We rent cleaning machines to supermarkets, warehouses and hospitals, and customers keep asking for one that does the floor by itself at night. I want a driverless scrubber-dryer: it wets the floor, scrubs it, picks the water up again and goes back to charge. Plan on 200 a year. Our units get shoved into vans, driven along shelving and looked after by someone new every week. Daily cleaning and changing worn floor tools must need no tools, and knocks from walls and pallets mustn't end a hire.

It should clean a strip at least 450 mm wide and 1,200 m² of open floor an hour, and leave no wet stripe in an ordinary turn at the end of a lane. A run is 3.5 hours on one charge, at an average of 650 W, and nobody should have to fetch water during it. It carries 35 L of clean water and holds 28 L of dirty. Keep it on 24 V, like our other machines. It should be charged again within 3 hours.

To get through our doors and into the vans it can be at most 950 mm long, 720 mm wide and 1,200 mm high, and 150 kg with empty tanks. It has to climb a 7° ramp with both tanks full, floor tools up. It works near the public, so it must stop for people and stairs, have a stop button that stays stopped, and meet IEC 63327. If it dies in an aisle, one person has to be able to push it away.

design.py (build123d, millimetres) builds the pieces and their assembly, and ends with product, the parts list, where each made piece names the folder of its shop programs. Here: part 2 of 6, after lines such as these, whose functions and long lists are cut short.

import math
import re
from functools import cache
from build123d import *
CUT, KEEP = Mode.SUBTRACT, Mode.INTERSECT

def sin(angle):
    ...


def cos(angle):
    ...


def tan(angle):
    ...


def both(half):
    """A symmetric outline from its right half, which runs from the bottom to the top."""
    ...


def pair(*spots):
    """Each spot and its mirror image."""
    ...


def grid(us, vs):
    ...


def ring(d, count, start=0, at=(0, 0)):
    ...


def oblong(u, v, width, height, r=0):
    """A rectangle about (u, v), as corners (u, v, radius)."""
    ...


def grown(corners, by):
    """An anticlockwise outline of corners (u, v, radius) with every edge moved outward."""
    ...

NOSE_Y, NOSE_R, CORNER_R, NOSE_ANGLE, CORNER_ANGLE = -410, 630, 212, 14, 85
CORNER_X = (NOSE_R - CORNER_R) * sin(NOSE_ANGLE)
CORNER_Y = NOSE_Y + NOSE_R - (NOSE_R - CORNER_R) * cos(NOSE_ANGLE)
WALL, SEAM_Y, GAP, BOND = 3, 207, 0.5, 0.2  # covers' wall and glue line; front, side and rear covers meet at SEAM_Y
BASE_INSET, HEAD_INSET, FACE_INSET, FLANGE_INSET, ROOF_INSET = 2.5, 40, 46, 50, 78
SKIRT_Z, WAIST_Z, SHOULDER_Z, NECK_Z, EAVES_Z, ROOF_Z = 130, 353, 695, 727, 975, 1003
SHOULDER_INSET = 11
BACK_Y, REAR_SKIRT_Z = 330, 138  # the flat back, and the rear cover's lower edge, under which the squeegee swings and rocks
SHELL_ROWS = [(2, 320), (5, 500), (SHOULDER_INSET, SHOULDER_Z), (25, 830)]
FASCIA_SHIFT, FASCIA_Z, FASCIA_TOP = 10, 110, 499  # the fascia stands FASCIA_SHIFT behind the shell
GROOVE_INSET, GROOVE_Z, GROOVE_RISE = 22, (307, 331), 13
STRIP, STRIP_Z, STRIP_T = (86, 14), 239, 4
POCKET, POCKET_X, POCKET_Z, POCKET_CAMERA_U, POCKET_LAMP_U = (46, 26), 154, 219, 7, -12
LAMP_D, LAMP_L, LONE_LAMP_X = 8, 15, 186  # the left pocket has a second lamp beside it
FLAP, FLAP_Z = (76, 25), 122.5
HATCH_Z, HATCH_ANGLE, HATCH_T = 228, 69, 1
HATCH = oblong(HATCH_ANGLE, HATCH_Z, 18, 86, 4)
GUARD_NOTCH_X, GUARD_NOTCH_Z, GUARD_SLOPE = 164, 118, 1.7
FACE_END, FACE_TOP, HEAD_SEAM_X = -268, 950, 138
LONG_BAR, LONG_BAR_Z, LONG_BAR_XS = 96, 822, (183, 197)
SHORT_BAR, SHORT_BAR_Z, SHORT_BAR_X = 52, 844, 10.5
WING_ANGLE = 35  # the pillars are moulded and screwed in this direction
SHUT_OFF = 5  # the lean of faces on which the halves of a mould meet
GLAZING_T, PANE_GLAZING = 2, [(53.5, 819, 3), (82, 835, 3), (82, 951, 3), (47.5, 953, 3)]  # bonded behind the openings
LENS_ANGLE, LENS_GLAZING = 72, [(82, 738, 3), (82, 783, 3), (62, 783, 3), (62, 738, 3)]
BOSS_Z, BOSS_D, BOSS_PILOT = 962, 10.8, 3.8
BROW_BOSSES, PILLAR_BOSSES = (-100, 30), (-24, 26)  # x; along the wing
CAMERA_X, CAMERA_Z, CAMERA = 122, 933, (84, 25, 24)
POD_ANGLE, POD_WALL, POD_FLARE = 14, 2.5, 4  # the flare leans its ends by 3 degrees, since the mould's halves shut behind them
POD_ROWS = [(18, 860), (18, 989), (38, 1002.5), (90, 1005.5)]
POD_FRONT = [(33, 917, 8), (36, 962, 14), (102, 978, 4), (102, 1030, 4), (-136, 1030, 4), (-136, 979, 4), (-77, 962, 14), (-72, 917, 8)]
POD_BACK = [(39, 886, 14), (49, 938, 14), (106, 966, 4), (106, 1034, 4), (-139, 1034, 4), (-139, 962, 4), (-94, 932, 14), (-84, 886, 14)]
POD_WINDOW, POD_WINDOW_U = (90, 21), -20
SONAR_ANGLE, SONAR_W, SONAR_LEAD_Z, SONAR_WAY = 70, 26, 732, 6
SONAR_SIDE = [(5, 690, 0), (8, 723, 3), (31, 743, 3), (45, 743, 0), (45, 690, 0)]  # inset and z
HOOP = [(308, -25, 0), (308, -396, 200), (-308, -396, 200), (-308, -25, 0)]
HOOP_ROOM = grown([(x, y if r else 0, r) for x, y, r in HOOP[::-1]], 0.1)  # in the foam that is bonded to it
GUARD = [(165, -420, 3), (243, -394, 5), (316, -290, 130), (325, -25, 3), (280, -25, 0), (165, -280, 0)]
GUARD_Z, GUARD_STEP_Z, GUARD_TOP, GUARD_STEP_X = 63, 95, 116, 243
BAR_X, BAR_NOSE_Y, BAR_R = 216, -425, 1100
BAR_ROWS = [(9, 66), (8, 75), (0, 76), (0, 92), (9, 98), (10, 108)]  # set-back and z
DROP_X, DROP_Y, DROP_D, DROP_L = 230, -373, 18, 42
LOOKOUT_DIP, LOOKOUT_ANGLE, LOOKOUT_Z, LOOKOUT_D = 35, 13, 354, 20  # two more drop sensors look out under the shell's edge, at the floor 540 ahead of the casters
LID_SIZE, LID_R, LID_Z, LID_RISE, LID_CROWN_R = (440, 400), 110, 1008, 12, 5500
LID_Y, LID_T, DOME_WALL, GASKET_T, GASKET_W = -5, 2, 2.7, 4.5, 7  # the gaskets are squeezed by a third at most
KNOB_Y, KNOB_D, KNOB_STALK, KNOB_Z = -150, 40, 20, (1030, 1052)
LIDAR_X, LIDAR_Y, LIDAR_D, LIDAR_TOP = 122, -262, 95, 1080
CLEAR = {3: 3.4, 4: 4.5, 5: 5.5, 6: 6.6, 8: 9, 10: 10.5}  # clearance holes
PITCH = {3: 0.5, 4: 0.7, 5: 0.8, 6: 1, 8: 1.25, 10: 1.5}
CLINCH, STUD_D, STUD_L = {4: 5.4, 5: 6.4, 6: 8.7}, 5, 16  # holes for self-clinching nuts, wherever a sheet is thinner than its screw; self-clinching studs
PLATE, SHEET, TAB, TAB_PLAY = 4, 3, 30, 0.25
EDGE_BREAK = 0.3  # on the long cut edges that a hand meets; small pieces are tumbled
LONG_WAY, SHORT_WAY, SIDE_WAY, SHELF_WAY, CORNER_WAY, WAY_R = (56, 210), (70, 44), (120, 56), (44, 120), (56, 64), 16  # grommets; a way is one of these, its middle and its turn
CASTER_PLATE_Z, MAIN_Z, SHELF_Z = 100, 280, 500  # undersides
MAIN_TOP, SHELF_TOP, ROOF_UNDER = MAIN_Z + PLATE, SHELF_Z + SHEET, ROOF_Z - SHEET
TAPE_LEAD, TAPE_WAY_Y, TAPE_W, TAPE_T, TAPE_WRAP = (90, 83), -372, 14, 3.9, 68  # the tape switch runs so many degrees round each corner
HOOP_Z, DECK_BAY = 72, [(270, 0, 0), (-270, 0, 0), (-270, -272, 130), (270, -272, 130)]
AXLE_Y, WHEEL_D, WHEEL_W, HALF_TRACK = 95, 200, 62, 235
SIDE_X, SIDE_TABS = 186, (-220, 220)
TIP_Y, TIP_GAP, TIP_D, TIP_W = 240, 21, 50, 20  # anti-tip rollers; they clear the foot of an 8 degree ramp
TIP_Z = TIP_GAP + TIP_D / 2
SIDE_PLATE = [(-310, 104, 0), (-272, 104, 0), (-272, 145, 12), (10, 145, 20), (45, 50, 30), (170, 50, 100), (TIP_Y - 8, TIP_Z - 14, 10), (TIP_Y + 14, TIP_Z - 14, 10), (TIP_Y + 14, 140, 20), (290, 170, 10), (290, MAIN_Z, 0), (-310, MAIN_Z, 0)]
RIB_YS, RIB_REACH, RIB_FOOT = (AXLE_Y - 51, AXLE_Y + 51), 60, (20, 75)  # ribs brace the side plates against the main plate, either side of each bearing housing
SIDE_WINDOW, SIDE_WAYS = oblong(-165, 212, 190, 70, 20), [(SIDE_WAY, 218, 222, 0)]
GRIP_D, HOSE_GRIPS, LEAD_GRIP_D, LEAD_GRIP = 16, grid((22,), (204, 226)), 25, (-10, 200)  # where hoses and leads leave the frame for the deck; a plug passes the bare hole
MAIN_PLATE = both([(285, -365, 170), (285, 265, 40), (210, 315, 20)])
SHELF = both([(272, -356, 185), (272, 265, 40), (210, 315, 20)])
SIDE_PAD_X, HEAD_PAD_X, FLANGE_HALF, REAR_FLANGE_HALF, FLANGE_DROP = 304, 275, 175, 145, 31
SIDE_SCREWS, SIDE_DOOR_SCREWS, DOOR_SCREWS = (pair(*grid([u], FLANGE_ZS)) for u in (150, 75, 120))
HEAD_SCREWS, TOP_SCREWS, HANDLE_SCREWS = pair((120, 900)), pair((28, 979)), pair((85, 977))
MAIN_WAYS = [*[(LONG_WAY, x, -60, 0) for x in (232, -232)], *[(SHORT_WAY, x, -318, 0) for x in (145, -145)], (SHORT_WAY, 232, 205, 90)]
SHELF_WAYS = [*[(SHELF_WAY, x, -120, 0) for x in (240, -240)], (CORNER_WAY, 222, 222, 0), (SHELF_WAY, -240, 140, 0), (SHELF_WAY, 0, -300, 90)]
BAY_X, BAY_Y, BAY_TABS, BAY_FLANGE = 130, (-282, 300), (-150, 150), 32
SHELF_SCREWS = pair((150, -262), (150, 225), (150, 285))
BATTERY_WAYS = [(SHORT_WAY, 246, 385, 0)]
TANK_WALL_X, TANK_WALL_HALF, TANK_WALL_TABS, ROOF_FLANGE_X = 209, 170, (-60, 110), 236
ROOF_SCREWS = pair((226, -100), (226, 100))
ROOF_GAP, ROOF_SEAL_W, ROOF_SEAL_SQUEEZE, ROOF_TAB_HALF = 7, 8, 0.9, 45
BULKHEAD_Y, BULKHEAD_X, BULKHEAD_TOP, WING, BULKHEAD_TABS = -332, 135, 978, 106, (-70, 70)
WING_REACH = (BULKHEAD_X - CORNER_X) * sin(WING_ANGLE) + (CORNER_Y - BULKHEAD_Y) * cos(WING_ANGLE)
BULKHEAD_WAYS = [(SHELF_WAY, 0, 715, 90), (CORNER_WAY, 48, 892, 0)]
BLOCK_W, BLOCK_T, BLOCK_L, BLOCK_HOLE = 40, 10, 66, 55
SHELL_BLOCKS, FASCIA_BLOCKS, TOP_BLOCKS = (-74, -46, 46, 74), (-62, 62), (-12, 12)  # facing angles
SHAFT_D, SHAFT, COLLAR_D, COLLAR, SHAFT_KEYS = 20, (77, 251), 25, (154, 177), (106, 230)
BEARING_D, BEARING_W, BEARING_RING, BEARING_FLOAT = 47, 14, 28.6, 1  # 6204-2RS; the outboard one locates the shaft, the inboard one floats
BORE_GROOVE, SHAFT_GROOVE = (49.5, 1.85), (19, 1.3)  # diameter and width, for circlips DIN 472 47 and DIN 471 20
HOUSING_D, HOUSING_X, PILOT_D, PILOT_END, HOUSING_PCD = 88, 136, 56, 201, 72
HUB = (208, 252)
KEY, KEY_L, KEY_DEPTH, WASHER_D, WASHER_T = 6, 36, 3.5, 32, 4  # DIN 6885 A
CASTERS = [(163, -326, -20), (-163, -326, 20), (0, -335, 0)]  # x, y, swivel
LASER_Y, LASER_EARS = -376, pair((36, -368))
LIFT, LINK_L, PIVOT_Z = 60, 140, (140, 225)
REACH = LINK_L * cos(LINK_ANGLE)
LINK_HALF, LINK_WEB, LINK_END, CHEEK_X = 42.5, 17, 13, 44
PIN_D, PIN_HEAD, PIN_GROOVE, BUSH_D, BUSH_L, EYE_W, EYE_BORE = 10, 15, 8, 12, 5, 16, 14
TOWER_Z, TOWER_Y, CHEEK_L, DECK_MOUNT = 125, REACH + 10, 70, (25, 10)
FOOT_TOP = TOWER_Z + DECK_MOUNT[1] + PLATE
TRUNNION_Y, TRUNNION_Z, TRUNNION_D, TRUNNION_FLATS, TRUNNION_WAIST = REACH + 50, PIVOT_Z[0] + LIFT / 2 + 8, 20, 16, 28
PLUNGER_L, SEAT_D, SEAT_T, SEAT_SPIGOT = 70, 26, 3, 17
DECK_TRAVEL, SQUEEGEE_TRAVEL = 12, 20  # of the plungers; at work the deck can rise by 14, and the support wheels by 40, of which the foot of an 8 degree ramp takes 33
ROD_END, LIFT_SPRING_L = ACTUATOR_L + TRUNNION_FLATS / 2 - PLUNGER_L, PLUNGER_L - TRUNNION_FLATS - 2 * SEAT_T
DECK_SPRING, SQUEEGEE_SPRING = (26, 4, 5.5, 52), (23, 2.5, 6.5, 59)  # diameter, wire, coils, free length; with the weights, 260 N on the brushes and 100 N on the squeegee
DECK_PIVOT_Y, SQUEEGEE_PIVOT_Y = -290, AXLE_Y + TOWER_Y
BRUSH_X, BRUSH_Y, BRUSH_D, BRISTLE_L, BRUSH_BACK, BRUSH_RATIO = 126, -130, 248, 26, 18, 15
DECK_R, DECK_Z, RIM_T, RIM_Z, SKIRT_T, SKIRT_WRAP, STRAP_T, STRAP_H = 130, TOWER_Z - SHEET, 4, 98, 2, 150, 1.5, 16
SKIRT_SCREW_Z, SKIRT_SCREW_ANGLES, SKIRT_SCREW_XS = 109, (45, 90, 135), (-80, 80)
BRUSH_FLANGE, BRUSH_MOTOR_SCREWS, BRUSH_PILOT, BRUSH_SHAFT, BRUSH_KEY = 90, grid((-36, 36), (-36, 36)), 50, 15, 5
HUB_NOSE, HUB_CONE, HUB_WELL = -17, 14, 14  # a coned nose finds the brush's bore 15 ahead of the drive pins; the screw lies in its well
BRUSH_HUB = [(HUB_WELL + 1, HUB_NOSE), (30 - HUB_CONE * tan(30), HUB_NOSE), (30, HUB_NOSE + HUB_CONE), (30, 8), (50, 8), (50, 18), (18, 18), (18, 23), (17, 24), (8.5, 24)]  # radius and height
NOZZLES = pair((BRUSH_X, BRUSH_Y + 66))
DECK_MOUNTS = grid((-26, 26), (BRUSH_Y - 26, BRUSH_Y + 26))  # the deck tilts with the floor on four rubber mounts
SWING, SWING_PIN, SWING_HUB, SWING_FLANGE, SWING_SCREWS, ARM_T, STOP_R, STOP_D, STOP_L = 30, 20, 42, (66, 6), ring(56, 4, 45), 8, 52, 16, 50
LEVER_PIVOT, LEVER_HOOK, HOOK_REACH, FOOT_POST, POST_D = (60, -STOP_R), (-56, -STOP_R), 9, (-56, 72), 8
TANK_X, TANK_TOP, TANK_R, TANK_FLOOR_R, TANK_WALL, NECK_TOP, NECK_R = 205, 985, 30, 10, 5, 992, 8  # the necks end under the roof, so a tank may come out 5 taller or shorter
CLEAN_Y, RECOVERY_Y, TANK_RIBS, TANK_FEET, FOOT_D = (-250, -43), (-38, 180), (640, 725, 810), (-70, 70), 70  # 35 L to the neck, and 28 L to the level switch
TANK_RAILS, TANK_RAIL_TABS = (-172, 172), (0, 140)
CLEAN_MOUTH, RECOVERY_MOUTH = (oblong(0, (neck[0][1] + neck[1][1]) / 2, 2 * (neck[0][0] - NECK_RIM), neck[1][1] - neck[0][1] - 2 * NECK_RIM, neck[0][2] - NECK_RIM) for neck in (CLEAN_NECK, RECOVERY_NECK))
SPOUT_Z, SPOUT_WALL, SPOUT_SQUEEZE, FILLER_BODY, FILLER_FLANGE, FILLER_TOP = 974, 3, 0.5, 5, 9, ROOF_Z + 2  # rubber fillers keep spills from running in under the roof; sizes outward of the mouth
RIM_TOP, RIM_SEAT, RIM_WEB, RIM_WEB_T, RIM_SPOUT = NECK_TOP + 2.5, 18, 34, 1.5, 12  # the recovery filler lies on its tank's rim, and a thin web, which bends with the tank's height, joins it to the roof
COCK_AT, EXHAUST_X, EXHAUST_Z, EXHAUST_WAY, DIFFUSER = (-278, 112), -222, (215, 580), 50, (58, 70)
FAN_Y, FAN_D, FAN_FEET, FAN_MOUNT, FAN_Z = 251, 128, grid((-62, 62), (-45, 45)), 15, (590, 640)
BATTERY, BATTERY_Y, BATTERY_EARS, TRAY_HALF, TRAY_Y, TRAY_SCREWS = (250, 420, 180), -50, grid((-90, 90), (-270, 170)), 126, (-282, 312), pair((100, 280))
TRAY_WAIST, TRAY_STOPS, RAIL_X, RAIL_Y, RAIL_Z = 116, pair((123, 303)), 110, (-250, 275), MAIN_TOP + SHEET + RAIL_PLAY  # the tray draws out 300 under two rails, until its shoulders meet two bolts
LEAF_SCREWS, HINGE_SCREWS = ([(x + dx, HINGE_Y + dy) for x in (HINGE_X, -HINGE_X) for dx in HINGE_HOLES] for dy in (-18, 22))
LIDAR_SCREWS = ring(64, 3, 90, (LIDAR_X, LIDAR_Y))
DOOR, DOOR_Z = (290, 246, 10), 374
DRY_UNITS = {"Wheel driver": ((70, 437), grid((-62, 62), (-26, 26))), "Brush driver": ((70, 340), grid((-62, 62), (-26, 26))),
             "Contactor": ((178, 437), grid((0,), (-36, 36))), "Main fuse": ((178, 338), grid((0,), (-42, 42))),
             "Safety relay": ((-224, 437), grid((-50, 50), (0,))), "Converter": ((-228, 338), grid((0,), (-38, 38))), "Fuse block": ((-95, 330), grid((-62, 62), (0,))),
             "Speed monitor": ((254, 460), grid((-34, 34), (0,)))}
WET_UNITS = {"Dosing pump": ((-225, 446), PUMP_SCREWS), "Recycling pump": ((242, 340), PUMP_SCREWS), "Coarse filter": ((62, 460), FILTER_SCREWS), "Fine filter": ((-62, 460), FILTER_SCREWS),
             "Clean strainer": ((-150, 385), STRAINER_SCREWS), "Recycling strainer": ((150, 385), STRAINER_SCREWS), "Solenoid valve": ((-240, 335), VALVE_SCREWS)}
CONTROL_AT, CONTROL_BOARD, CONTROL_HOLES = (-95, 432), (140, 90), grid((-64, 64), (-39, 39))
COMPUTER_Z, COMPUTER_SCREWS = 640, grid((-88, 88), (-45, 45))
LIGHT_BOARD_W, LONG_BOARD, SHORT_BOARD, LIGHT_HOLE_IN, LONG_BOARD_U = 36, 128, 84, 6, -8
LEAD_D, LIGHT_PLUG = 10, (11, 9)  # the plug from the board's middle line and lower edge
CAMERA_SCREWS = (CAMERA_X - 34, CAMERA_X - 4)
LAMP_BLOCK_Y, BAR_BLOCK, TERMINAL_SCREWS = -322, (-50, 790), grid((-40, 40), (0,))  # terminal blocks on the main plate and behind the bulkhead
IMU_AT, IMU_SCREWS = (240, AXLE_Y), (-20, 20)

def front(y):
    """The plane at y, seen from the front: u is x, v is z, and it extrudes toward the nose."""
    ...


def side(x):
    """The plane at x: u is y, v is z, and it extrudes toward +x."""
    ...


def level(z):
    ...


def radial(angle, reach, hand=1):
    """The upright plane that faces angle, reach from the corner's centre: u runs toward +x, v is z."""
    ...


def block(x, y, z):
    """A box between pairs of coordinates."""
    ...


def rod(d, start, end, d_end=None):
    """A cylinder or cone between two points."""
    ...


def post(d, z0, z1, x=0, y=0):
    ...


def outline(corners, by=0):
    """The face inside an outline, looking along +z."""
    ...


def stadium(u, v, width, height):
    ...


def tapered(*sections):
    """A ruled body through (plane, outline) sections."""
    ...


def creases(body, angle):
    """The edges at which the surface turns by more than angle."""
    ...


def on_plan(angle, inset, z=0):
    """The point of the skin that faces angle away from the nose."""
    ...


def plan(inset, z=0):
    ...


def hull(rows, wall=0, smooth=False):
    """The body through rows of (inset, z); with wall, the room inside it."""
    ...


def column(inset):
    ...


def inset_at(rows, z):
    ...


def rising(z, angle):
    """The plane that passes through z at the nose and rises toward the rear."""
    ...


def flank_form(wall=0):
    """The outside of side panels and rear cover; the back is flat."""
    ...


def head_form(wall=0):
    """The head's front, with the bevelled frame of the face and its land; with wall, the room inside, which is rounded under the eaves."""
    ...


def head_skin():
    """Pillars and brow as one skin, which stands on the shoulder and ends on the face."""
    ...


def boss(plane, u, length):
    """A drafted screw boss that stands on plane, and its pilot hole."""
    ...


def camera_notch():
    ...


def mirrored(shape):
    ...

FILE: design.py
@cache
def make_brow():
    with BuildPart() as part:
        add(head_skin())
        add(tapered((front(-300), oblong(0, ROOF_Z - 50, 2 * HEAD_SEAM_X - 2, 98.8)), (front(-372), oblong(0, ROOF_Z - 50, 2 * HEAD_SEAM_X + 0.6, 101.4))), mode=KEEP)
        add(camera_notch(), mode=CUT)
        for x in BROW_BOSSES:
            stem, pilot = boss(front(BULKHEAD_Y), x, 40)
            add(stem)
            add(pilot, mode=CUT)
    return part.part


def curved_pane(corners, inset, t=GLAZING_T):
    """A square-edged sheet that is bent round the corner; its outline is given as (facing angle, z, radius)."""
    middle = (min(corners)[0] + max(corners)[0]) / 2
    with BuildPart() as part:
        add(tapered(*[(radial(middle, reach), [(reach * tan(angle - middle), z, r) for angle, z, r in corners]) for reach in (140, 220)]))
        add(post(2 * (CORNER_R - inset), 0, ROOF_Z, CORNER_X, CORNER_Y), mode=KEEP)
        add(post(2 * (CORNER_R - inset - t), 0, ROOF_Z, CORNER_X, CORNER_Y), mode=CUT)
    return part.part


def make_left_pane():
    return curved_pane(PANE_GLAZING, HEAD_INSET + WALL + 0.1)


def make_right_pane():
    return mirrored(make_left_pane())


def make_lens():
    return curved_pane(LENS_GLAZING, HEAD_INSET + WALL + 0.1)


def pod_plane(inset):
    return radial(POD_ANGLE, CORNER_R - inset)


@cache
def pod_form(wall=0):
    """The pod's outside; with wall, the room inside, whose corners are rounded by half the wall."""
    def section(inset, corners, by=0):
        return pod_plane(inset), [(u, z, max(r, wall)) for u, z, r in grown(corners, by - 1.2 * wall)]
    body = tapered(section(14, POD_FRONT), section(66, POD_BACK), section(140, POD_BACK, POD_FLARE)) & hull(POD_ROWS, wall)
    return body.fillet(wall / 2, [edge for edge in creases(body, 30) if pod_plane(139).to_local_coords(edge.center()).Z > 0]) if wall else body


def pod_opening(by=0):
    return stadium(POD_WINDOW_U, CAMERA_Z, POD_WINDOW[0] + 2 * by, POD_WINDOW[1] + 2 * by)


@cache
def make_brow_pod():
    with BuildPart() as part:
        add(pod_form())
        add(pod_form(POD_WALL), mode=CUT)
        add([head_form(-0.15) & block((-340, 340), (-430, 0), (700, ROOF_Z + 0.15)), column(FACE_INSET - BOND) & block((-340, 340), (-430, 0), (700, FACE_TOP)), column(ROOF_INSET - 4)], mode=CUT)
        extrude(pod_plane(30) * outline(pod_opening()), amount=20, mode=CUT)
    return part.part


def make_pod_window():
    with BuildPart() as part:
        with BuildSketch():
            SlotOverall(POD_WINDOW[0] - 0.1, POD_WINDOW[1] - 0.1)
        extrude(amount=6)
    return part.part


def sonar_plane():
    """The upright plane through the middle of a shoulder pod: u runs inward, v is z."""
    return Plane(on_plan(SONAR_ANGLE, 0), x_dir=(-sin(SONAR_ANGLE), cos(SONAR_ANGLE), 0), z_dir=(cos(SONAR_ANGLE), sin(SONAR_ANGLE), 0))


def sonar_seat():
    """The middle of the pod's sloping top; z points out of it."""
    (u0, z0, _), (u1, z1, _) = SONAR_SIDE[1:3]
    plane = sonar_plane()
    rise = plane.x_dir * (u1 - u0) + Vector(0, 0, z1 - z0)
    return Plane(plane.from_local_coords(((u0 + u1) / 2, (z0 + z1) / 2, 0)), x_dir=rise, z_dir=plane.z_dir.cross(rise))


@cache
def make_shoulder_pod():
    with BuildPart() as part:
        extrude(sonar_plane() * outline(SONAR_SIDE), amount=SONAR_W / 2, both=True)
        fillet(part.edges().filter_by(lambda e: abs(sonar_plane().to_local_coords(e.center()).Z) > 12 and e.center().Z > 691 and sonar_plane().to_local_coords(e.center()).X < 44), 2.5)
        extrude(sonar_plane() * outline([(3, 690, 0), (3, 703, 2), (14, 704, 0), (14, 690, 0)]), amount=SONAR_W / 2 + 2, both=True)
        add(hull([(SHOULDER_INSET - 1.6, 680), (SHOULDER_INSET - GAP, SHOULDER_Z + 1), (22, 704.6), (HEAD_INSET - 0.15, 719.3), (HEAD_INSET - 0.15, 760)]), mode=CUT)
        extrude(sonar_seat() * outline(oblong(0, 0, 22.2, 15.2, 2)), amount=-8, mode=CUT)
        add(rod(5, sonar_seat().offset(-5).origin, on_plan(SONAR_ANGLE, 46, SONAR_LEAD_Z)), mode=CUT)  # lead's way
    return part.part


def make_sensor_pocket():
    """A bezel in the mouth, with seats for a round camera and a lamp."""
    with BuildPart() as part:
        extrude(front(-330) * outline(stadium(POCKET_X, POCKET_Z, POCKET[0] + 6, POCKET[1] + 6)), amount=45)
        add(column(HEAD_INSET - 2), mode=KEEP)
        add(column(HEAD_INSET - 0.1), mode=CUT)
        add(Solid.extrude(front(-334) * outline(stadium(POCKET_X, POCKET_Z, *POCKET), -0.1), (0, -35, 0)) & column(HEAD_INSET - 1))
        extrude(front(-338) * outline(stadium(POCKET_X, POCKET_Z, *POCKET), -2), amount=40, mode=CUT)
        add([rod(d + 0.1, (POCKET_X + u, -330, POCKET_Z), (POCKET_X + u, -340, POCKET_Z)) for d, u in ((16, POCKET_CAMERA_U), (LAMP_D, POCKET_LAMP_U))], mode=CUT)
    return part.part


LOOKOUT_LENS = Pos(0, 0, WALL / 2) * Rot(LOOKOUT_DIP, 0, 0) * Pos(0, 0, -11)


def make_lookout_mount():
    """Bonded behind a hole in a cover, at z = 0; it aims a drop sensor at the floor."""
    with BuildPart() as part:
        extrude(outline(oblong(0, 9, 30, 50, 4)), amount=-26)
        add(LOOKOUT_LENS * post(DROP_D + 0.1, -DROP_L, 25), mode=CUT)
    return part.part


def make_side_hatch():
    return curved_pane(HATCH, BASE_INSET - HATCH_T - 0.1, HATCH_T)


def make_service_flap():
    with BuildPart() as part:
        extrude(outline(both([(FLAP[0] / 2 - 0.05, -FLAP[1] / 2, 0), (FLAP[0] / 2 - 0.05, FLAP[1] / 2 - 0.05, 4)])), amount=WALL)
        with Locations((0, -FLAP[1] / 2)):
            Box(14, 6, 2 * WALL + 2, mode=CUT)
    return part.part


def make_copper_strip():
    with BuildPart() as part:
        with BuildSketch():
            SlotOverall(STRIP[0] - 0.1, STRIP[1] - 0.1)
        extrude(amount=STRIP_T)
    return part.part


def hoop_room(z0, z1):
    return Solid.extrude(level(z0) * outline(HOOP_ROOM), (0, 0, z1 - z0))


def tape_band(t, z0, z1, wrap, draft=0):
    """A strip on the front of the hoop, which runs so far round its corners."""
    x, y, r = HOOP[1]
    section = outline([(y - t, z0), (y, z0 - t * tan(draft)), (y, z1 + t * tan(draft)), (y - t, z1)])
    return Solid.extrude(side(r - x) * section, (2 * (x - r), 0, 0)) + [Solid.revolve(side(hand * (x - r)) * section, wrap, Axis((hand * (x - r), y + r, 0), (0, 0, hand))) for hand in (1, -1)]


def tape_room(z0, draft=0):
    return tape_band(TAPE_T + 0.1, z0, TAPE_LEAD[1] + TAPE_W / 2 + 1, TAPE_WRAP + 1, draft)


def drop_sensor_room():
    """The sensor's seat, and the way for its lead."""
    way = oblong(0, 30, 6, 60)
    return [post(DROP_D + 0.1, 90, 110, DROP_X, DROP_Y), Pos(DROP_X, DROP_Y) * Rot(0, 0, 35) * tapered((level(90), grown(way, 20 * tan(SHUT_OFF))), (level(110), way))]


@cache
def make_left_guard():
    """A corner of the bumper, in integral-skin foam: a block at the front that runs on as a rail along the flank."""
    def top(z, corners):
        return rising(z, GUARD_SLOPE), [(x, y - NOSE_Y, r) for x, y, r in corners]
    with BuildPart() as part:
        add(tapered((level(GUARD_STEP_Z), GUARD), top(GUARD_TOP - 4, grown(GUARD, -0.4)), top(GUARD_TOP, grown(GUARD, -2.6))))
        add(tapered((level(GUARD_Z), grown(GUARD, -2.4)), (level(GUARD_STEP_Z), grown(GUARD, -1.5))) & block((GUARD_STEP_X, 340), (-450, 0), (0, 200)))
        add([hoop_room(0, CASTER_PLATE_Z + PLATE + 0.1), Pos(0, FASCIA_SHIFT) * column(14)], mode=CUT)
        add([*drop_sensor_room(), tape_room(0)], mode=CUT)
    return part.part


def make_right_guard():
    return mirrored(make_left_guard())


def bar_room():
    """Behind the bar lie the hoop, the fascia and the tape switch."""
    return [hoop_room(0, CASTER_PLATE_Z + PLATE + 0.1), Pos(0, FASCIA_SHIFT) * column(8), tape_room(TAPE_LEAD[1] - TAPE_W / 2 - 1, SHUT_OFF)]


@cache
def make_bumper_bar():
    """The touch edge: a foam bar with a groove at its back for the tape switch."""
    with BuildPart() as part:
        with BuildSketch(Plane.YZ):
            add(outline([*[(BAR_NOSE_Y + back, z) for back, z in BAR_ROWS], (-350, BAR_ROWS[-1][1]), (-350, BAR_ROWS[0][1])]))
        revolve(axis=Axis((0, BAR_NOSE_Y + BAR_R, 0), (0, 0, 1)))
        add(block((-BAR_X, BAR_X), (-450, 0), (0, 200)), mode=KEEP)
        add([block((hand * (GUARD[0][0] - GAP), hand * 300), (-450, 0), (GUARD_STEP_Z - GAP, 200)) for hand in (1, -1)], mode=CUT)
        add(bar_room(), mode=CUT)
    return part.part


@cache
def lid_form(wall=0):
    rim = oblong(0, LID_Y, *LID_SIZE, LID_R)
    crown = Solid.make_sphere(LID_CROWN_R - wall, Plane((0, LID_Y, LID_Z + LID_RISE - LID_CROWN_R), x_dir=(0, 0, 1), z_dir=(1, 0, 0)))
    return tapered((level(LID_Z - 10), grown(rim, 12 - 1.56 * wall)), (level(LID_Z + 15), grown(rim, -18 - 1.56 * wall))) & crown


@cache
def make_lid_dome():
    with BuildPart() as part:
        add(lid_form())
        add(lid_form(DOME_WALL), mode=CUT)
        split(bisect_by=level(LID_Z + 0.15))  # on its glue line
        add(rod(KNOB_STALK + 1, (0, KNOB_Y, LID_Z), (0, KNOB_Y, LID_Z + 20)), mode=CUT)
    return part.part


# ---------------------------------------------------------------- sheet metal: the frame
def bent(path, t, r=None):
    """The section of a sheet t thick whose middle follows path; a third number in a point is that bend's inner radius."""
    sides = []
    for hand in (1, -1):
        edge = []
        for k, point in enumerate(path):
            steps = [Vector(b[0] - a[0], b[1] - a[1]).normalized() for a, b in zip(path[max(k - 1, 0):], path[max(k, 1):k + 2])]
            e, f = steps[0], steps[-1]
            shift = Vector(e.Y + f.Y, -e.X - f.X) * (hand * t / 2 / (1 + e.dot(f)))
            inner = point[2] if len(point) > 2 else r or t
            edge.append((point[0] + shift.X, point[1] + shift.Y, inner + t * (hand * e.cross(f).Z > 0) if 0 < k < len(path) - 1 else 0))
        sides.append(edge)
    return outline(sides[0] + sides[1][::-1])


def broken(blank, edge):
    """A cut piece after brushing: the outline and the large openings of its upper and lower face are chamfered."""
    if not edge:
        return blank
    with BuildPart() as part:
        add(blank)
        chamfer([e for face in part.faces().filter_by(Plane.XY) for wire in face.wires() if wire.length > 100 for e in wire.edges()], edge)
    return part.part


def pierce(spots, d):
    """Round holes in the sketch that is being drawn."""
    with Locations(*spots):
        Circle(d / 2, mode=CUT)


def windows(outlines):
    add([outline(corners) for corners in outlines], mode=CUT)


def tabs(spots, z, t):
    """Tabs that stand t beyond an edge at z, and locate a plate for welding."""
    add([outline(oblong(u, z, TAB, 2 * t - 0.6)) for u in spots])


def slots(spots, t, along_y=True):
    sizes = (t + TAB_PLAY, TAB + TAB_PLAY)
    windows([oblong(x, y, *(sizes if along_y else sizes[::-1])) for x, y in spots])


def ways(rows):
    return [outline(oblong(u, v, *(size[::-1] if turn else size), WAY_R)) for size, u, v, turn in rows]


def block_hole(angle, inset, shift=0):
    spot = on_plan(angle, inset + BLOCK_HOLE)
    return spot.X, spot.Y + shift


SHELL_INSIDE, FASCIA_INSIDE = inset_at(SHELL_ROWS, SHELF_TOP + BLOCK_T) + WALL - 0.2, BASE_INSET + WALL + 0.1
SHELL_SCREWS, FASCIA_SCREWS = [block_hole(a, SHELL_INSIDE) for a in SHELL_BLOCKS], [block_hole(a, FASCIA_INSIDE, FASCIA_SHIFT) for a in FASCIA_BLOCKS]
TOP_INSIDE = GROOVE_INSET + WALL + 0.1
TOP_BLOCK_SCREWS = [block_hole(a, TOP_INSIDE, FASCIA_SHIFT) for a in TOP_BLOCKS]
FAN_SCREWS = [(x, FAN_Y + y) for x, y in FAN_FEET]


def make_side_plate(edge=EDGE_BREAK):
    with BuildPart() as part:
        with BuildSketch():
            add(outline(SIDE_PLATE))
            tabs(SIDE_TABS, MAIN_Z, PLATE)
            add([outline(SIDE_WINDOW), *ways(SIDE_WAYS)], mode=CUT)
            pierce(HOSE_GRIPS, GRIP_D)
            pierce([LEAD_GRIP], LEAD_GRIP_D)
            pierce([(TIP_Y, TIP_Z)], 8)
            pierce([(AXLE_Y, WHEEL_D / 2)], PILOT_D + 0.3)
            pierce(ring(HOUSING_PCD, 4, 45, (AXLE_Y, WHEEL_D / 2)), CLEAR[8])
        extrude(amount=PLATE)
    return broken(part.part, edge)


def make_axle_rib():
    with BuildPart() as part:
        with BuildSketch():
            add(outline([(SIDE_X - RIB_FOOT[0], RIB_FOOT[1], 8), (SIDE_X, RIB_FOOT[1], 0), (SIDE_X, MAIN_Z, 0), (SIDE_X - RIB_REACH, MAIN_Z, 0), (SIDE_X - RIB_REACH, MAIN_Z - 12, 0)]))
            tabs([SIDE_X - RIB_REACH / 2], MAIN_Z, PLATE)
        extrude(amount=PLATE)
    return part.part


def make_caster_plate():
    with BuildPart() as part:
        with BuildSketch(level(CASTER_PLATE_Z)):
            add(outline(HOOP))
            windows([DECK_BAY])
            pierce([(TAPE_LEAD[0], TAPE_WAY_Y)], LEAD_D)
            pierce([(x, y) for x, y, _ in CASTERS], CLEAR[10])
            pierce(LASER_EARS, 4)
        extrude(amount=PLATE)
    return part.part


def make_bumper_hoop(edge=EDGE_BREAK):
    with BuildPart() as part:
        path = [(x - math.copysign(SHEET / 2, x), y + SHEET / 2 * bool(r), r - SHEET) for x, y, r in HOOP]
        extrude(level(HOOP_Z) * bent(path, SHEET), amount=CASTER_PLATE_Z - HOOP_Z)
        add(rod(LEAD_D, (TAPE_LEAD[0], -400, TAPE_LEAD[1]), (TAPE_LEAD[0], -390, TAPE_LEAD[1])), mode=CUT)
    return broken(part.part, edge)


def side_screws(row):
    return SIDE_SCREWS[row:row + 2] + SIDE_DOOR_SCREWS[row:row + 2]


def cover_flanges(corners, top, t, row):
    """The three flanges that main plate and shelf turn down for the side panels and the rear cover."""
    z, x, y = top - t / 2, SIDE_PAD_X - WALL - t / 2, BACK_Y - WALL - t / 2
    for hand in (1, -1):
        extrude(front(0) * bent([(hand * (corners[0][0] - 1), z), (hand * x, z), (hand * x, top - FLANGE_DROP)], t), amount=FLANGE_HALF, both=True)
    extrude(side(0) * bent([(corners[2][1] - 1, z), (y, z), (y, top - FLANGE_DROP)], t), amount=REAR_FLANGE_HALF, both=True)
    add([rod(CLINCH[5], (-320, u, v), (320, u, v)) for u, v in side_screws(row)] + [rod(CLINCH[5], (u, 300, v), (u, 340, v)) for u, v in DOOR_SCREWS[row:row + 2]], mode=CUT)


def make_main_plate():
    with BuildPart() as part:
        with BuildSketch(level(MAIN_Z)):
            add(outline(MAIN_PLATE))
            add(ways(MAIN_WAYS), mode=CUT)
            slots(pair(*grid([SIDE_X + PLATE / 2], SIDE_TABS), *grid([CHEEK_X + PLATE / 2], (DECK_PIVOT_Y, SQUEEGEE_PIVOT_Y))), PLATE)
            slots(pair(*grid([BAY_X + PLATE / 2], BAY_TABS)), PLATE + 0.2)
            slots(pair(*grid([SIDE_X - RIB_REACH / 2], RIB_YS)), PLATE, along_y=False)
            pierce(TRAY_SCREWS + TRAY_STOPS, CLINCH[6])
            pierce([(EXHAUST_X, FAN_Y)], EXHAUST_WAY)
            pierce([COCK_AT], 10)
            pierce(FASCIA_SCREWS, CLINCH[5])
            pierce([(IMU_AT[0], IMU_AT[1] + y) for y in IMU_SCREWS] + [(x, LAMP_BLOCK_Y) for x, _ in TERMINAL_SCREWS], 4)
        extrude(amount=PLATE)
        cover_flanges(MAIN_PLATE, MAIN_TOP, PLATE, 0)
    return part.part


def cheek(bottom):
    with BuildPart() as part:
        with BuildSketch():
            add(outline(both([(17, bottom, 6 * (bottom > 110)), (17, PIVOT_Z[1] + 15, 20), (34, MAIN_Z, 0)])))
            tabs([0], MAIN_Z, PLATE)
            pierce([(0, z) for z in PIVOT_Z], PIN_D)
        extrude(amount=PLATE)
    return part.part


def make_deck_cheek():
    return cheek(CASTER_PLATE_Z + PLATE)


def make_squeegee_cheek():
    return cheek(PIVOT_Z[0] - 16)


def unit_screws(units):
    return [(u + du, z + dz) for (u, z), screws in units.values() for du, dz in screws]

def bay_wall(hand, units, board_holes):
    x, top = hand * (BAY_X + PLATE / 2), SHELF_Z - PLATE / 2
    with BuildPart() as part:
        extrude(front(BAY_Y[1]) * bent([(x, MAIN_TOP), (x, top), (hand * (BAY_X + BAY_FLANGE), top)], PLATE), amount=BAY_Y[1] - BAY_Y[0])
        with BuildSketch(side(x)):
            tabs(BAY_TABS, MAIN_TOP, PLATE)
        extrude(amount=PLATE / 2, both=True)
        extrude([side(x) * outline(oblong(y, RAIL_Z + PLATE / 2, TAB + TAB_PLAY, PLATE + TAB_PLAY)) for y in BAY_TABS], amount=3, both=True, mode=CUT)
        add([rod(d, (x - 3, y, z), (x + 3, y, z)) for d, spots in ((4, unit_screws(units)), (3, board_holes)) for y, z in spots], mode=CUT)
        add([rod(CLINCH[5], (u, y, SHELF_Z - 5), (u, y, SHELF_Z)) for u, y in SHELF_SCREWS if u * hand > 0], mode=CUT)
        if board_holes:
            extrude([side(x) * way for way in ways(BATTERY_WAYS)], amount=3, both=True, mode=CUT)
    return part.part


def make_dry_wall():
    return bay_wall(1, DRY_UNITS, [(CONTROL_AT[0] + u, CONTROL_AT[1] + v) for u, v in CONTROL_HOLES])


def make_wet_wall():
    return bay_wall(-1, WET_UNITS, [])


def make_tray_rail():
    with BuildPart() as part:
        with BuildSketch():
            add(outline([(RAIL_Y[0], RAIL_X, 5), (RAIL_Y[1], RAIL_X, 5), (RAIL_Y[1], BAY_X, 0), (RAIL_Y[0], BAY_X, 0)]))
            tabs(BAY_TABS, BAY_X, PLATE)
        extrude(amount=PLATE)
    return part.part


def make_shelf():
    with BuildPart() as part:
        with BuildSketch(level(SHELF_Z)):
            add(outline(SHELF))
            add(ways(SHELF_WAYS), mode=CUT)
            slots([(hand * (TANK_WALL_X + SHEET / 2), hand * y) for hand in (1, -1) for y in TANK_WALL_TABS], SHEET)
            slots([(x, BULKHEAD_Y + SHEET / 2) for x in BULKHEAD_TABS], SHEET, along_y=False)
            slots(grid(TANK_RAILS, TANK_RAIL_TABS), SHEET)
            pierce(grid(TANK_FEET, (sum(CLEAN_Y) / 2,)), FOOT_D + 1)
            pierce(SHELF_SCREWS + TOP_BLOCK_SCREWS, CLEAR[5])
            pierce([(EXHAUST_X, FAN_Y)], EXHAUST_WAY)
            pierce(SHELL_SCREWS + FAN_SCREWS, CLINCH[5])
            pierce(FASCIA_SCREWS, 16)  # lets the driver down to the fascia's screws
        extrude(amount=SHEET)
        cover_flanges(SHELF, SHELF_TOP, SHEET, 2)
    return part.part


def make_tank_wall():
    x, z = TANK_WALL_X + SHEET / 2, ROOF_UNDER - SHEET / 2
    with BuildPart() as part:
        with BuildSketch(side(x)):
            add(outline(oblong(0, (SHELF_TOP + TANK_TOP) / 2, 2 * TANK_WALL_HALF, TANK_TOP - SHELF_TOP)))
            tabs(TANK_WALL_TABS, SHELF_TOP, SHEET)
            windows([oblong(y, 800, 120, 130, 25) for y in (-75, 75)])
            pierce(HEAD_SCREWS, STUD_D)
            pierce([(u, COMPUTER_Z + v) for u, v in COMPUTER_SCREWS], CLINCH[4])
        extrude(amount=SHEET / 2, both=True)
        extrude(front(0) * bent([(x, TANK_TOP - 5), (x, z), (ROOF_FLANGE_X, z)], SHEET), amount=125, both=True)
        add([rod(CLINCH[5], (u, y, z - 2), (u, y, z + 2)) for u, y in ROOF_SCREWS if u > 0], mode=CUT)
    return part.part


def light_holes(length):
    return [(0, hand * (length / 2 - LIGHT_HOLE_IN)) for hand in (1, -1)]


def light_seats():
    """Where the three light boards' middles lie over the bulkhead, and their lengths."""
    wings = [(radial(WING_ANGLE, WING_REACH, hand).location * Pos(hand * LONG_BOARD_U, LONG_BAR_Z), LONG_BOARD) for hand in (1, -1)]
    return wings + [(front(BULKHEAD_Y).location * Pos(0, SHORT_BAR_Z), SHORT_BOARD)]


def light_lead(seat, length):
    """The hole under a light board that its lead comes through."""
    return seat * Pos(LIGHT_PLUG[0], -length / 2 - LEAD_D)


def head_boss_seats():
    wings = [radial(WING_ANGLE, WING_REACH, hand).location * Pos(hand * u, BOSS_Z) for hand in (1, -1) for u in PILLAR_BOSSES]
    return wings + [front(BULKHEAD_Y).location * Pos(x, BOSS_Z) for x in BROW_BOSSES]


def make_bulkhead():
    y, x = BULKHEAD_Y + SHEET / 2, BULKHEAD_X - SHEET / 2 * tan(WING_ANGLE / 2)
    tip = (x + WING * cos(WING_ANGLE), y + WING * sin(WING_ANGLE))
    with BuildPart() as part:
        extrude(level(SHELF_TOP) * bent([(-tip[0], tip[1]), (-x, y), (x, y), tip], SHEET), amount=BULKHEAD_TOP - SHELF_TOP)
        with BuildSketch(front(y)):
            tabs(BULKHEAD_TABS, SHELF_TOP, SHEET)
        extrude(amount=SHEET / 2, both=True)
        with BuildSketch(front(y)):
            add(ways(BULKHEAD_WAYS))
        extrude(amount=SHEET, both=True, mode=CUT)
        holes = [(seat, CLEAR[5]) for seat in head_boss_seats()] + [(seat * Pos(spot), 3) for seat, length in light_seats() for spot in light_holes(length)]
        holes += [(front(y).location * Pos(u, CAMERA_Z), CLEAR[3]) for u in CAMERA_SCREWS]
        holes += [(front(y).location * Pos(BAR_BLOCK[0] + u, BAR_BLOCK[1]), CLINCH[4]) for u, _ in TERMINAL_SCREWS] + [(light_lead(*seat), LEAD_D) for seat in light_seats()]
        add([seat * rod(d, (0, 0, -4), (0, 0, 4)) for seat, d in holes], mode=CUT)
        for hand in (1, -1):  # room for the front shell's blocks
            extrude(radial(WING_ANGLE, WING_REACH, hand) * outline(oblong(hand * 35, SHELF_TOP, 74, 2 * BLOCK_T + 4, 2)), amount=5, both=True, mode=CUT)
    return part.part


ROOF_TAB_Y = BACK_Y - WALL - SHEET / 2
ROOF_RELIEF = oblong(0, ROOF_TAB_Y + 12, 2 * ROOF_TAB_HALF + 8, 44, 1.5)


def make_roof():
    """Its tab takes the top of the rear cover, and the push handle."""
    y, (handle_x, handle_z) = ROOF_TAB_Y, HANDLE_SCREWS[0]
    with BuildPart() as part:
        with BuildSketch(level(ROOF_UNDER)):
            add(Face(plan(ROOF_INSET + ROOF_GAP)))
            windows([grown(CLEAN_MOUTH, FILLER_BODY), grown(RECOVERY_MOUTH, RIM_WEB + RIM_WEB_T), ROOF_RELIEF])
            pierce(ROOF_SCREWS, CLEAR[5])
            pierce(LIDAR_SCREWS, CLEAR[4])
            pierce([(LIDAR_X, LIDAR_Y - 8)], 24)
            pierce(HINGE_SCREWS, CLINCH[4])
        extrude(amount=SHEET)
        extrude(side(0) * bent([(y - 14, ROOF_Z - SHEET / 2), (y, ROOF_Z - SHEET / 2), (y, TOP_SCREWS[0][1] - 11)], SHEET), amount=ROOF_TAB_HALF, both=True)
        extrude(front(y) * outline(oblong(0, handle_z, 2 * handle_x + 24, 24, 4)), amount=SHEET / 2, both=True)
        add([rod(CLINCH[d], (x, y - 3, z), (x, y + 3, z)) for d, spots in ((5, TOP_SCREWS), (6, HANDLE_SCREWS)) for x, z in spots], mode=CUT)
    return part.part


def make_roof_seal():
    """A wedge on the roof's edge, which the covers' slope presses on; its ends turn into the slots beside the tab."""
    with BuildPart() as part:
        with BuildSketch(level(ROOF_UNDER)):
            add(Face(plan(ROOF_INSET + ROOF_GAP - ROOF_SEAL_W)))
            add(Face(plan(ROOF_INSET + ROOF_GAP)) - outline(ROOF_RELIEF), mode=CUT)
            windows([oblong(0, ROOF_TAB_Y, 2 * ROOF_TAB_HALF, 40)])
        extrude(amount=SHEET)
        add(flank_form(WALL - ROOF_SEAL_SQUEEZE), mode=KEEP)
    return part.part


def cover_block(radius, hole):
    """Bonded inside a formed cover of that radius, and screwed to a plate of the frame."""
    with BuildPart() as part:
        with BuildSketch():
            with Locations((0, radius)):
                Circle(radius)
            add(outline(oblong(0, BLOCK_L / 2 - 5, BLOCK_W, BLOCK_L + 10, 5)), mode=KEEP)
            pierce([(0, BLOCK_HOLE)], hole)
        extrude(amount=BLOCK_T)
    return part.part


def make_cover_block():
    return cover_block(CORNER_R - 7, CLEAR[5])


def make_top_block():
    return cover_block(NOSE_R - TOP_INSIDE, BOSS_PILOT)


def make_battery_tray():
    z = MAIN_TOP + SHEET / 2
    with BuildPart() as part:
        extrude(side(0) * bent([(TRAY_Y[0], z), (TRAY_Y[1], z), (TRAY_Y[1], z + 45)], SHEET), amount=TRAY_WAIST, both=True)
        extrude(level(z) * outline(oblong(0, TRAY_Y[0] / 2, 2 * TRAY_HALF, -TRAY_Y[0], 2)), amount=SHEET / 2, both=True)
        with BuildSketch(level(z)):
            add([outline(oblong(0, y, 150, 150, 20)) for y in (-145, 45)])
        extrude(amount=2, both=True, mode=CUT)
        extrude(front(TRAY_Y[1]) * outline(stadium(0, z + 28, 110, 18)), amount=2, both=True, mode=CUT)
        add([rod(d, (x, y, z - 2), (x, y, z + 2)) for d, spots in ((STUD_D, BATTERY_EARS), (CLEAR[6], TRAY_SCREWS)) for x, y in spots], mode=CUT)
    return part.part


def make_service_door():
    with BuildPart() as part:
        with BuildSketch():
            RectangleRounded(*DOOR)
            pierce([(x, z - DOOR_Z) for x, z in DOOR_SCREWS], CLEAR[5])
            with GridLocations(120, 14, 2, 7):
                SlotOverall(80, 5, mode=CUT)
        extrude(amount=WALL)
    return part.part


# ---------------------------------------------------------------- traction
def turned(profile):
    """Revolves a profile of (radius, height) about z in the part that is being built."""
    revolve(Plane.XZ * outline(profile), axis=Axis.Z)


def sleeve(outer, bore, z0, z1, edge=0.5, spigot=None):
    """The section of a bush with broken edges; spigot is the diameter and length of a thinner upper end."""
    r, b, top = outer / 2, bore / 2, (spigot[0] if spigot else outer) / 2
    step = [(r, z1 - spigot[1]), (top, z1 - spigot[1])] if spigot else []
    return [(b + edge, z0), (r - edge, z0), (r, z0 + edge), *step, (top, z1 - edge), (top - edge, z1), (b + edge, z1), (b, z1 - edge), (b, z0 + edge)]


def groove(d, z, width, outward=1):
    """Sinks a groove above z down to the diameter d, in a shaft, or with outward = -1 in a bore."""
    revolve(Plane.XZ * outline(oblong(d / 2 + outward, z + width / 2, 2, width)), axis=Axis.Z, mode=CUT)


def tapped(d, start, way, depth):
    """A blind tapped hole: the thread, the core hole beyond it and the drill's point."""
    start, way, core = Vector(start), Vector(way), round(d - PITCH[d] + 0.01, 1)
    floor = start + way * (depth + 3 * PITCH[d])
    return [rod(d, start, start + way * depth), rod(core, start, floor), rod(core, floor, floor + way * (core / 2 / tan(59)), 0)]


HOUSING_OUTSIDE = [(HOUSING_D / 2 - 1, HOUSING_X), (HOUSING_D / 2, HOUSING_X + 1), (HOUSING_D / 2, SIDE_X - 1), (HOUSING_D / 2 - 1, SIDE_X), (PILOT_D / 2, SIDE_X), (PILOT_D / 2, PILOT_END - 1), (PILOT_D / 2 - 1, PILOT_END)]
HOUSING_BORE = [(BEARING_D / 2 + 1, PILOT_END), (BEARING_D / 2, PILOT_END - 1), (BEARING_D / 2, COLLAR[1]), (21, COLLAR[1]), (21, COLLAR[0] + BEARING_FLOAT), (BEARING_D / 2, COLLAR[0] + BEARING_FLOAT), (BEARING_D / 2, HOUSING_X + 1), (BEARING_D / 2 + 1, HOUSING_X)]
HOUSING_TAPS = [(8, SIDE_X, -1, 18), (6, HOUSING_X, 1, 13)]  # thread, face, way, depth
BORE_CLIP_Z, SHAFT_CLIP_Z = COLLAR[1] + BEARING_W, COLLAR[0] - BEARING_W - SHAFT_GROOVE[1]


def make_bearing_housing():
    with BuildPart() as part:
        turned(HOUSING_OUTSIDE + HOUSING_BORE)
        groove(BORE_GROOVE[0], BORE_CLIP_Z, BORE_GROOVE[1], -1)
        for d, z, way, depth in HOUSING_TAPS:
            add([body for x, y in ring(HOUSING_PCD, 4, 45) for body in tapped(d, (x, y, z), (0, 0, way), depth)], mode=CUT)
    return part.part


SLIP, SEAT = SHAFT_D / 2 - 0.02, SHAFT_D / 2 + 0.005  # hubs slide on; the bearings' seats are k5
SHAFT_PROFILE = [(SLIP - 1, SHAFT[0]), (SLIP, SHAFT[0] + 1), (SLIP, COLLAR[0] - BEARING_W - 1), (SEAT, COLLAR[0] - BEARING_W), (SEAT, COLLAR[0]), (COLLAR_D / 2, COLLAR[0]),
                 (COLLAR_D / 2, COLLAR[1]), (SEAT, COLLAR[1]), (SEAT, COLLAR[1] + BEARING_W), (SLIP, COLLAR[1] + BEARING_W + 1), (SLIP, SHAFT[1] - 1), (SLIP - 1, SHAFT[1])]
SHAFT_TAP = 18


def make_wheel_shaft():
    with BuildPart() as part:
        turned([(0, SHAFT[0]), *SHAFT_PROFILE, (0, SHAFT[1])])
        groove(SHAFT_GROOVE[0], SHAFT_CLIP_Z, SHAFT_GROOVE[1])
        with BuildSketch(side(SHAFT_D / 2 - KEY_DEPTH)):
            with Locations(*[(0, z) for z in SHAFT_KEYS]):
                SlotOverall(KEY_L, KEY, rotation=90)
        extrude(amount=KEY, mode=CUT)
        add(tapped(8, (0, 0, SHAFT[1]), (0, 0, -1), SHAFT_TAP), mode=CUT)
    return part.part


def revolved(profile):
    with BuildPart() as part:
        turned(profile)
    return part.part


SPACER = sleeve(COLLAR_D, SHAFT_D + 0.05, COLLAR[1] + BEARING_W, HUB[0], 0.4)


def make_wheel_spacer():
    return revolved(SPACER)


def end_washer(outer, bore):
    with BuildPart() as part:
        with BuildSketch():
            Circle(outer / 2)
            Circle(bore / 2, mode=CUT)
        extrude(amount=WASHER_T)
    return part.part


def make_axle_washer():
    return end_washer(WASHER_D, CLEAR[8])


def make_brush_washer():
    return end_washer(26, CLEAR[6])


TIP_ROLLER = sleeve(TIP_D, 10.2, 0, TIP_W - 0.4, 1)


def make_tip_roller():
    return revolved(TIP_ROLLER)


# ---------------------------------------------------------------- the lifts
def make_lift_link():
    """A channel from the pivot at the origin to the pivot at y = LINK_L; its web lies below."""
    x, z = LINK_HALF - SHEET / 2, SHEET / 2 - LINK_WEB
    with BuildPart() as part:
        extrude(front(LINK_L + LINK_END) * bent([(-x, LINK_END), (-x, z), (x, z), (x, LINK_END)], SHEET), amount=LINK_L + 2 * LINK_END)
        fillet(part.edges().filter_by(Axis.X).group_by(Axis.Z)[-1], 10)
        add([rod(BUSH_D, (-50, y, 0), (50, y, 0)) for y in (0, LINK_L)], mode=CUT)
    return part.part


def make_tower_foot():
    """Carries the deck by its rubber mounts."""
    y = DECK_PIVOT_Y + TOWER_Y
    with BuildPart() as part:
        with BuildSketch(level(FOOT_TOP - PLATE)):
            add(outline(both([(CHEEK_X + 10, y - CHEEK_L / 2 - 5, 5), (CHEEK_X + 10, DECK_MOUNTS[1][1] + 14, 5)])))
            slots(pair((CHEEK_X + PLATE / 2, y)), PLATE)
            pierce(DECK_MOUNTS, CLEAR[6])
        extrude(amount=PLATE)
    return part.part


STOP_SLOT = SWING - 0.25


def make_swing_foot():
    """Carries the squeegee's swing pin, and on two ears the centring lever and its spring. The tower's cheeks stand on it, with their tabs in its notches, and the stop pin runs in its slot."""
    half, nose, tail, ear, (x, y) = CHEEK_X + 10, -STOP_R - 19, CHEEK_L / 2 + 3, LEVER_PIVOT[0] + 12, FOOT_POST
    with BuildPart() as part:
        with BuildSketch(level(FOOT_TOP - ARM_T)):
            add(outline([(ear, nose, 10), (ear, -41, 10), (half, -30, 10), (half, tail, 3), (x + 10, tail, 6), (x + 10, y + 10, 9), (x - 10, y + 10, 9), (x - 10, 32, 10), (-half, 20, 5), (-half, nose, 8)]))
            windows([oblong(u, 0, 40, TAB + TAB_PLAY) for u in (CHEEK_X + 20, -CHEEK_X - 20)])
            SlotArc(CenterArc((0, 0), STOP_R, 270 - STOP_SLOT, 2 * STOP_SLOT), STOP_D + 0.5, mode=CUT)
            pierce([(0, 0)], SWING_PIN + 0.2)
            pierce([FOOT_POST, LEVER_PIVOT], 8)
        extrude(amount=ARM_T)
    return part.part


def make_tower_cheek():
    pins, trunnion, half, top = REACH - TOWER_Y, TRUNNION_Y - TOWER_Y, CHEEK_L / 2, PIVOT_Z[1] + LIFT / 2 + 14
    with BuildPart() as part:
        with BuildSketch():
            add(outline([(-half, FOOT_TOP, 0), (half, FOOT_TOP, 0), (trunnion + 19, TRUNNION_Z - 12, 15), (trunnion + 19, TRUNNION_Z + 12, 15), (pins + 14, top, 10), (pins - 14, top, 10), (-half, 160, 20)]))
            tabs([0], FOOT_TOP, PLATE)
            pierce([(pins, height + LIFT / 2) for height in PIVOT_Z], PIN_D)
            pierce([(trunnion, TRUNNION_Z)], TRUNNION_D)
        extrude(amount=PLATE)
    return part.part


PIN_END = CHEEK_X + PLATE + 0.3
PIN_GROOVE_W = 1.05  # for DIN 6799 8


def headed_pin(d, head):
    """The section of a pin that runs through both cheeks, with a long nose to find the bores."""
    r = d / 2 - 0.03
    return [(head / 2 - 0.5, -PIN_END - 3), (head / 2, -PIN_END - 2.5), (head / 2, -PIN_END), (r, -PIN_END), (r, PIN_END + 3), (r - 1.5, PIN_END + 7)]


PIN_PROFILE, TRUNNION_PROFILE = headed_pin(PIN_D, PIN_HEAD), headed_pin(TRUNNION_D, TRUNNION_D + 4)


def make_lift_pin():
    with BuildPart() as part:
        turned([(0, PIN_PROFILE[0][1]), *PIN_PROFILE, (0, PIN_PROFILE[-1][1])])
        groove(PIN_GROOVE, PIN_END, PIN_GROOVE_W)
    return part.part


PLUNGER_BORE = PIN_D + 0.1


def make_trunnion():
    with BuildPart() as part:
        turned([(0, TRUNNION_PROFILE[0][1]), *TRUNNION_PROFILE, (0, TRUNNION_PROFILE[-1][1])])
        groove(SHAFT_GROOVE[0], PIN_END, SHAFT_GROOVE[1])
        with Locations(*[(0, hand * (TRUNNION_FLATS / 2 + 2)) for hand in (1, -1)]):
            Box(TRUNNION_D, 4, TRUNNION_WAIST, mode=CUT)
        add(rod(PLUNGER_BORE, (0, -TRUNNION_D, 0), (0, TRUNNION_D, 0)), mode=CUT)
    return part.part


SLEEVE_END = LINK_HALF + 1 - BUSH_L - 0.2
PIN_SLEEVE = sleeve(18, PIN_D + 0.1, 0, SLEEVE_END - 0.2, spigot=(EYE_BORE + 0.08, EYE_W / 2 - 0.2))  # pressed into the actuator's eye from both sides
SEAT_SPIGOT_L = (LIFT_SPRING_L - DECK_TRAVEL) / 2  # the two spigots meet before the spring is solid
SPRING_SEAT, SHORT_SPRING_SEAT = (sleeve(SEAT_D, PIN_D + 0.2, 0, SEAT_T + length, spigot=(SEAT_SPIGOT, length)) for length in (SEAT_SPIGOT_L, LIFT_SPRING_L - SQUEEGEE_TRAVEL - SEAT_SPIGOT_L))


def make_pin_sleeve():
    return revolved(PIN_SLEEVE)


def make_spring_seat():
    return revolved(SPRING_SEAT)


def make_short_spring_seat():
    return revolved(SHORT_SPRING_SEAT)


def coil(spring, length):  # the room that its coils and hooks take
    outer, wire, _, _ = spring
    with BuildPart() as part:
        with BuildSketch():
            Circle(outer / 2)
            Circle(outer / 2 - wire, mode=CUT)
        extrude(amount=length)
    return part.part


def make_deck_spring():
    return coil(DECK_SPRING, LIFT_SPRING_L)


def make_squeegee_spring():
    return coil(SQUEEGEE_SPRING, LIFT_SPRING_L)


# ---------------------------------------------------------------- scrub deck
DECK_NUTS = pair(*[(BRUSH_X + x, BRUSH_Y + y) for x, y in BRUSH_MOTOR_SCREWS]) + DECK_MOUNTS + NOZZLES


def make_deck_plate():
    with BuildPart() as part:
        with BuildSketch(level(DECK_Z)):
            with Locations((0, BRUSH_Y)):
                SlotCenterToCenter(2 * BRUSH_X, 2 * DECK_R)
            pierce(pair((BRUSH_X, BRUSH_Y)), BRUSH_PILOT + 0.3)
            pierce(DECK_NUTS, CLINCH[6])
        extrude(amount=SHEET)
    return part.part


def skirt_seats(radius):
    """Where the skirt's screws cross that radius; z points outward."""
    spots = [((x, BRUSH_Y - radius), (0, -1)) for x in SKIRT_SCREW_XS]
    spots += [((hand * (BRUSH_X + radius * sin(a)), BRUSH_Y - radius * cos(a)), (hand * sin(a), -cos(a))) for a in SKIRT_SCREW_ANGLES for hand in (1, -1)]
    return [Plane((*spot, SKIRT_SCREW_Z), z_dir=(*way, 0)).location for spot, way in spots]


def deck_band(inner, t, z0, z1, hole):
    """A strip that runs round the front and sides of both brushes."""
    with BuildPart() as part:
        add(block((-BRUSH_X, BRUSH_X), (BRUSH_Y - inner - t, BRUSH_Y - inner), (z0, z1)))
        for hand in (1, -1):
            section = side(hand * BRUSH_X) * outline(oblong(BRUSH_Y - inner - t / 2, (z0 + z1) / 2, t, z1 - z0))
            revolve(section, axis=Axis((hand * BRUSH_X, BRUSH_Y, 0), (0, 0, hand)), revolution_arc=SKIRT_WRAP)
        add([seat * rod(hole, (0, 0, -1), (0, 0, t + 1)) for seat in skirt_seats(inner)], mode=CUT)
    return part.part


def make_deck_rim():
    return deck_band(DECK_R - RIM_T, RIM_T, RIM_Z, DECK_Z, 4)


def make_deck_skirt():
    return deck_band(DECK_R, SKIRT_T, LIFT + 3, DECK_Z - 2, CLEAR[4])


def make_skirt_strap(edge=EDGE_BREAK):
    return broken(deck_band(DECK_R + SKIRT_T, STRAP_T, SKIRT_SCREW_Z - STRAP_H / 2, SKIRT_SCREW_Z + STRAP_H / 2, CLEAR[4]), edge)


BRUSH_HUB_BORE = [(BRUSH_SHAFT / 2, BRUSH_HUB[-1][1] - 1), (BRUSH_SHAFT / 2, 1), (BRUSH_SHAFT / 2 + 1, 0), (HUB_WELL, 0), (HUB_WELL, HUB_NOSE + 1)]
BRUSH_KEYWAY = BRUSH_SHAFT / 2 + 2.3  # DIN 6885
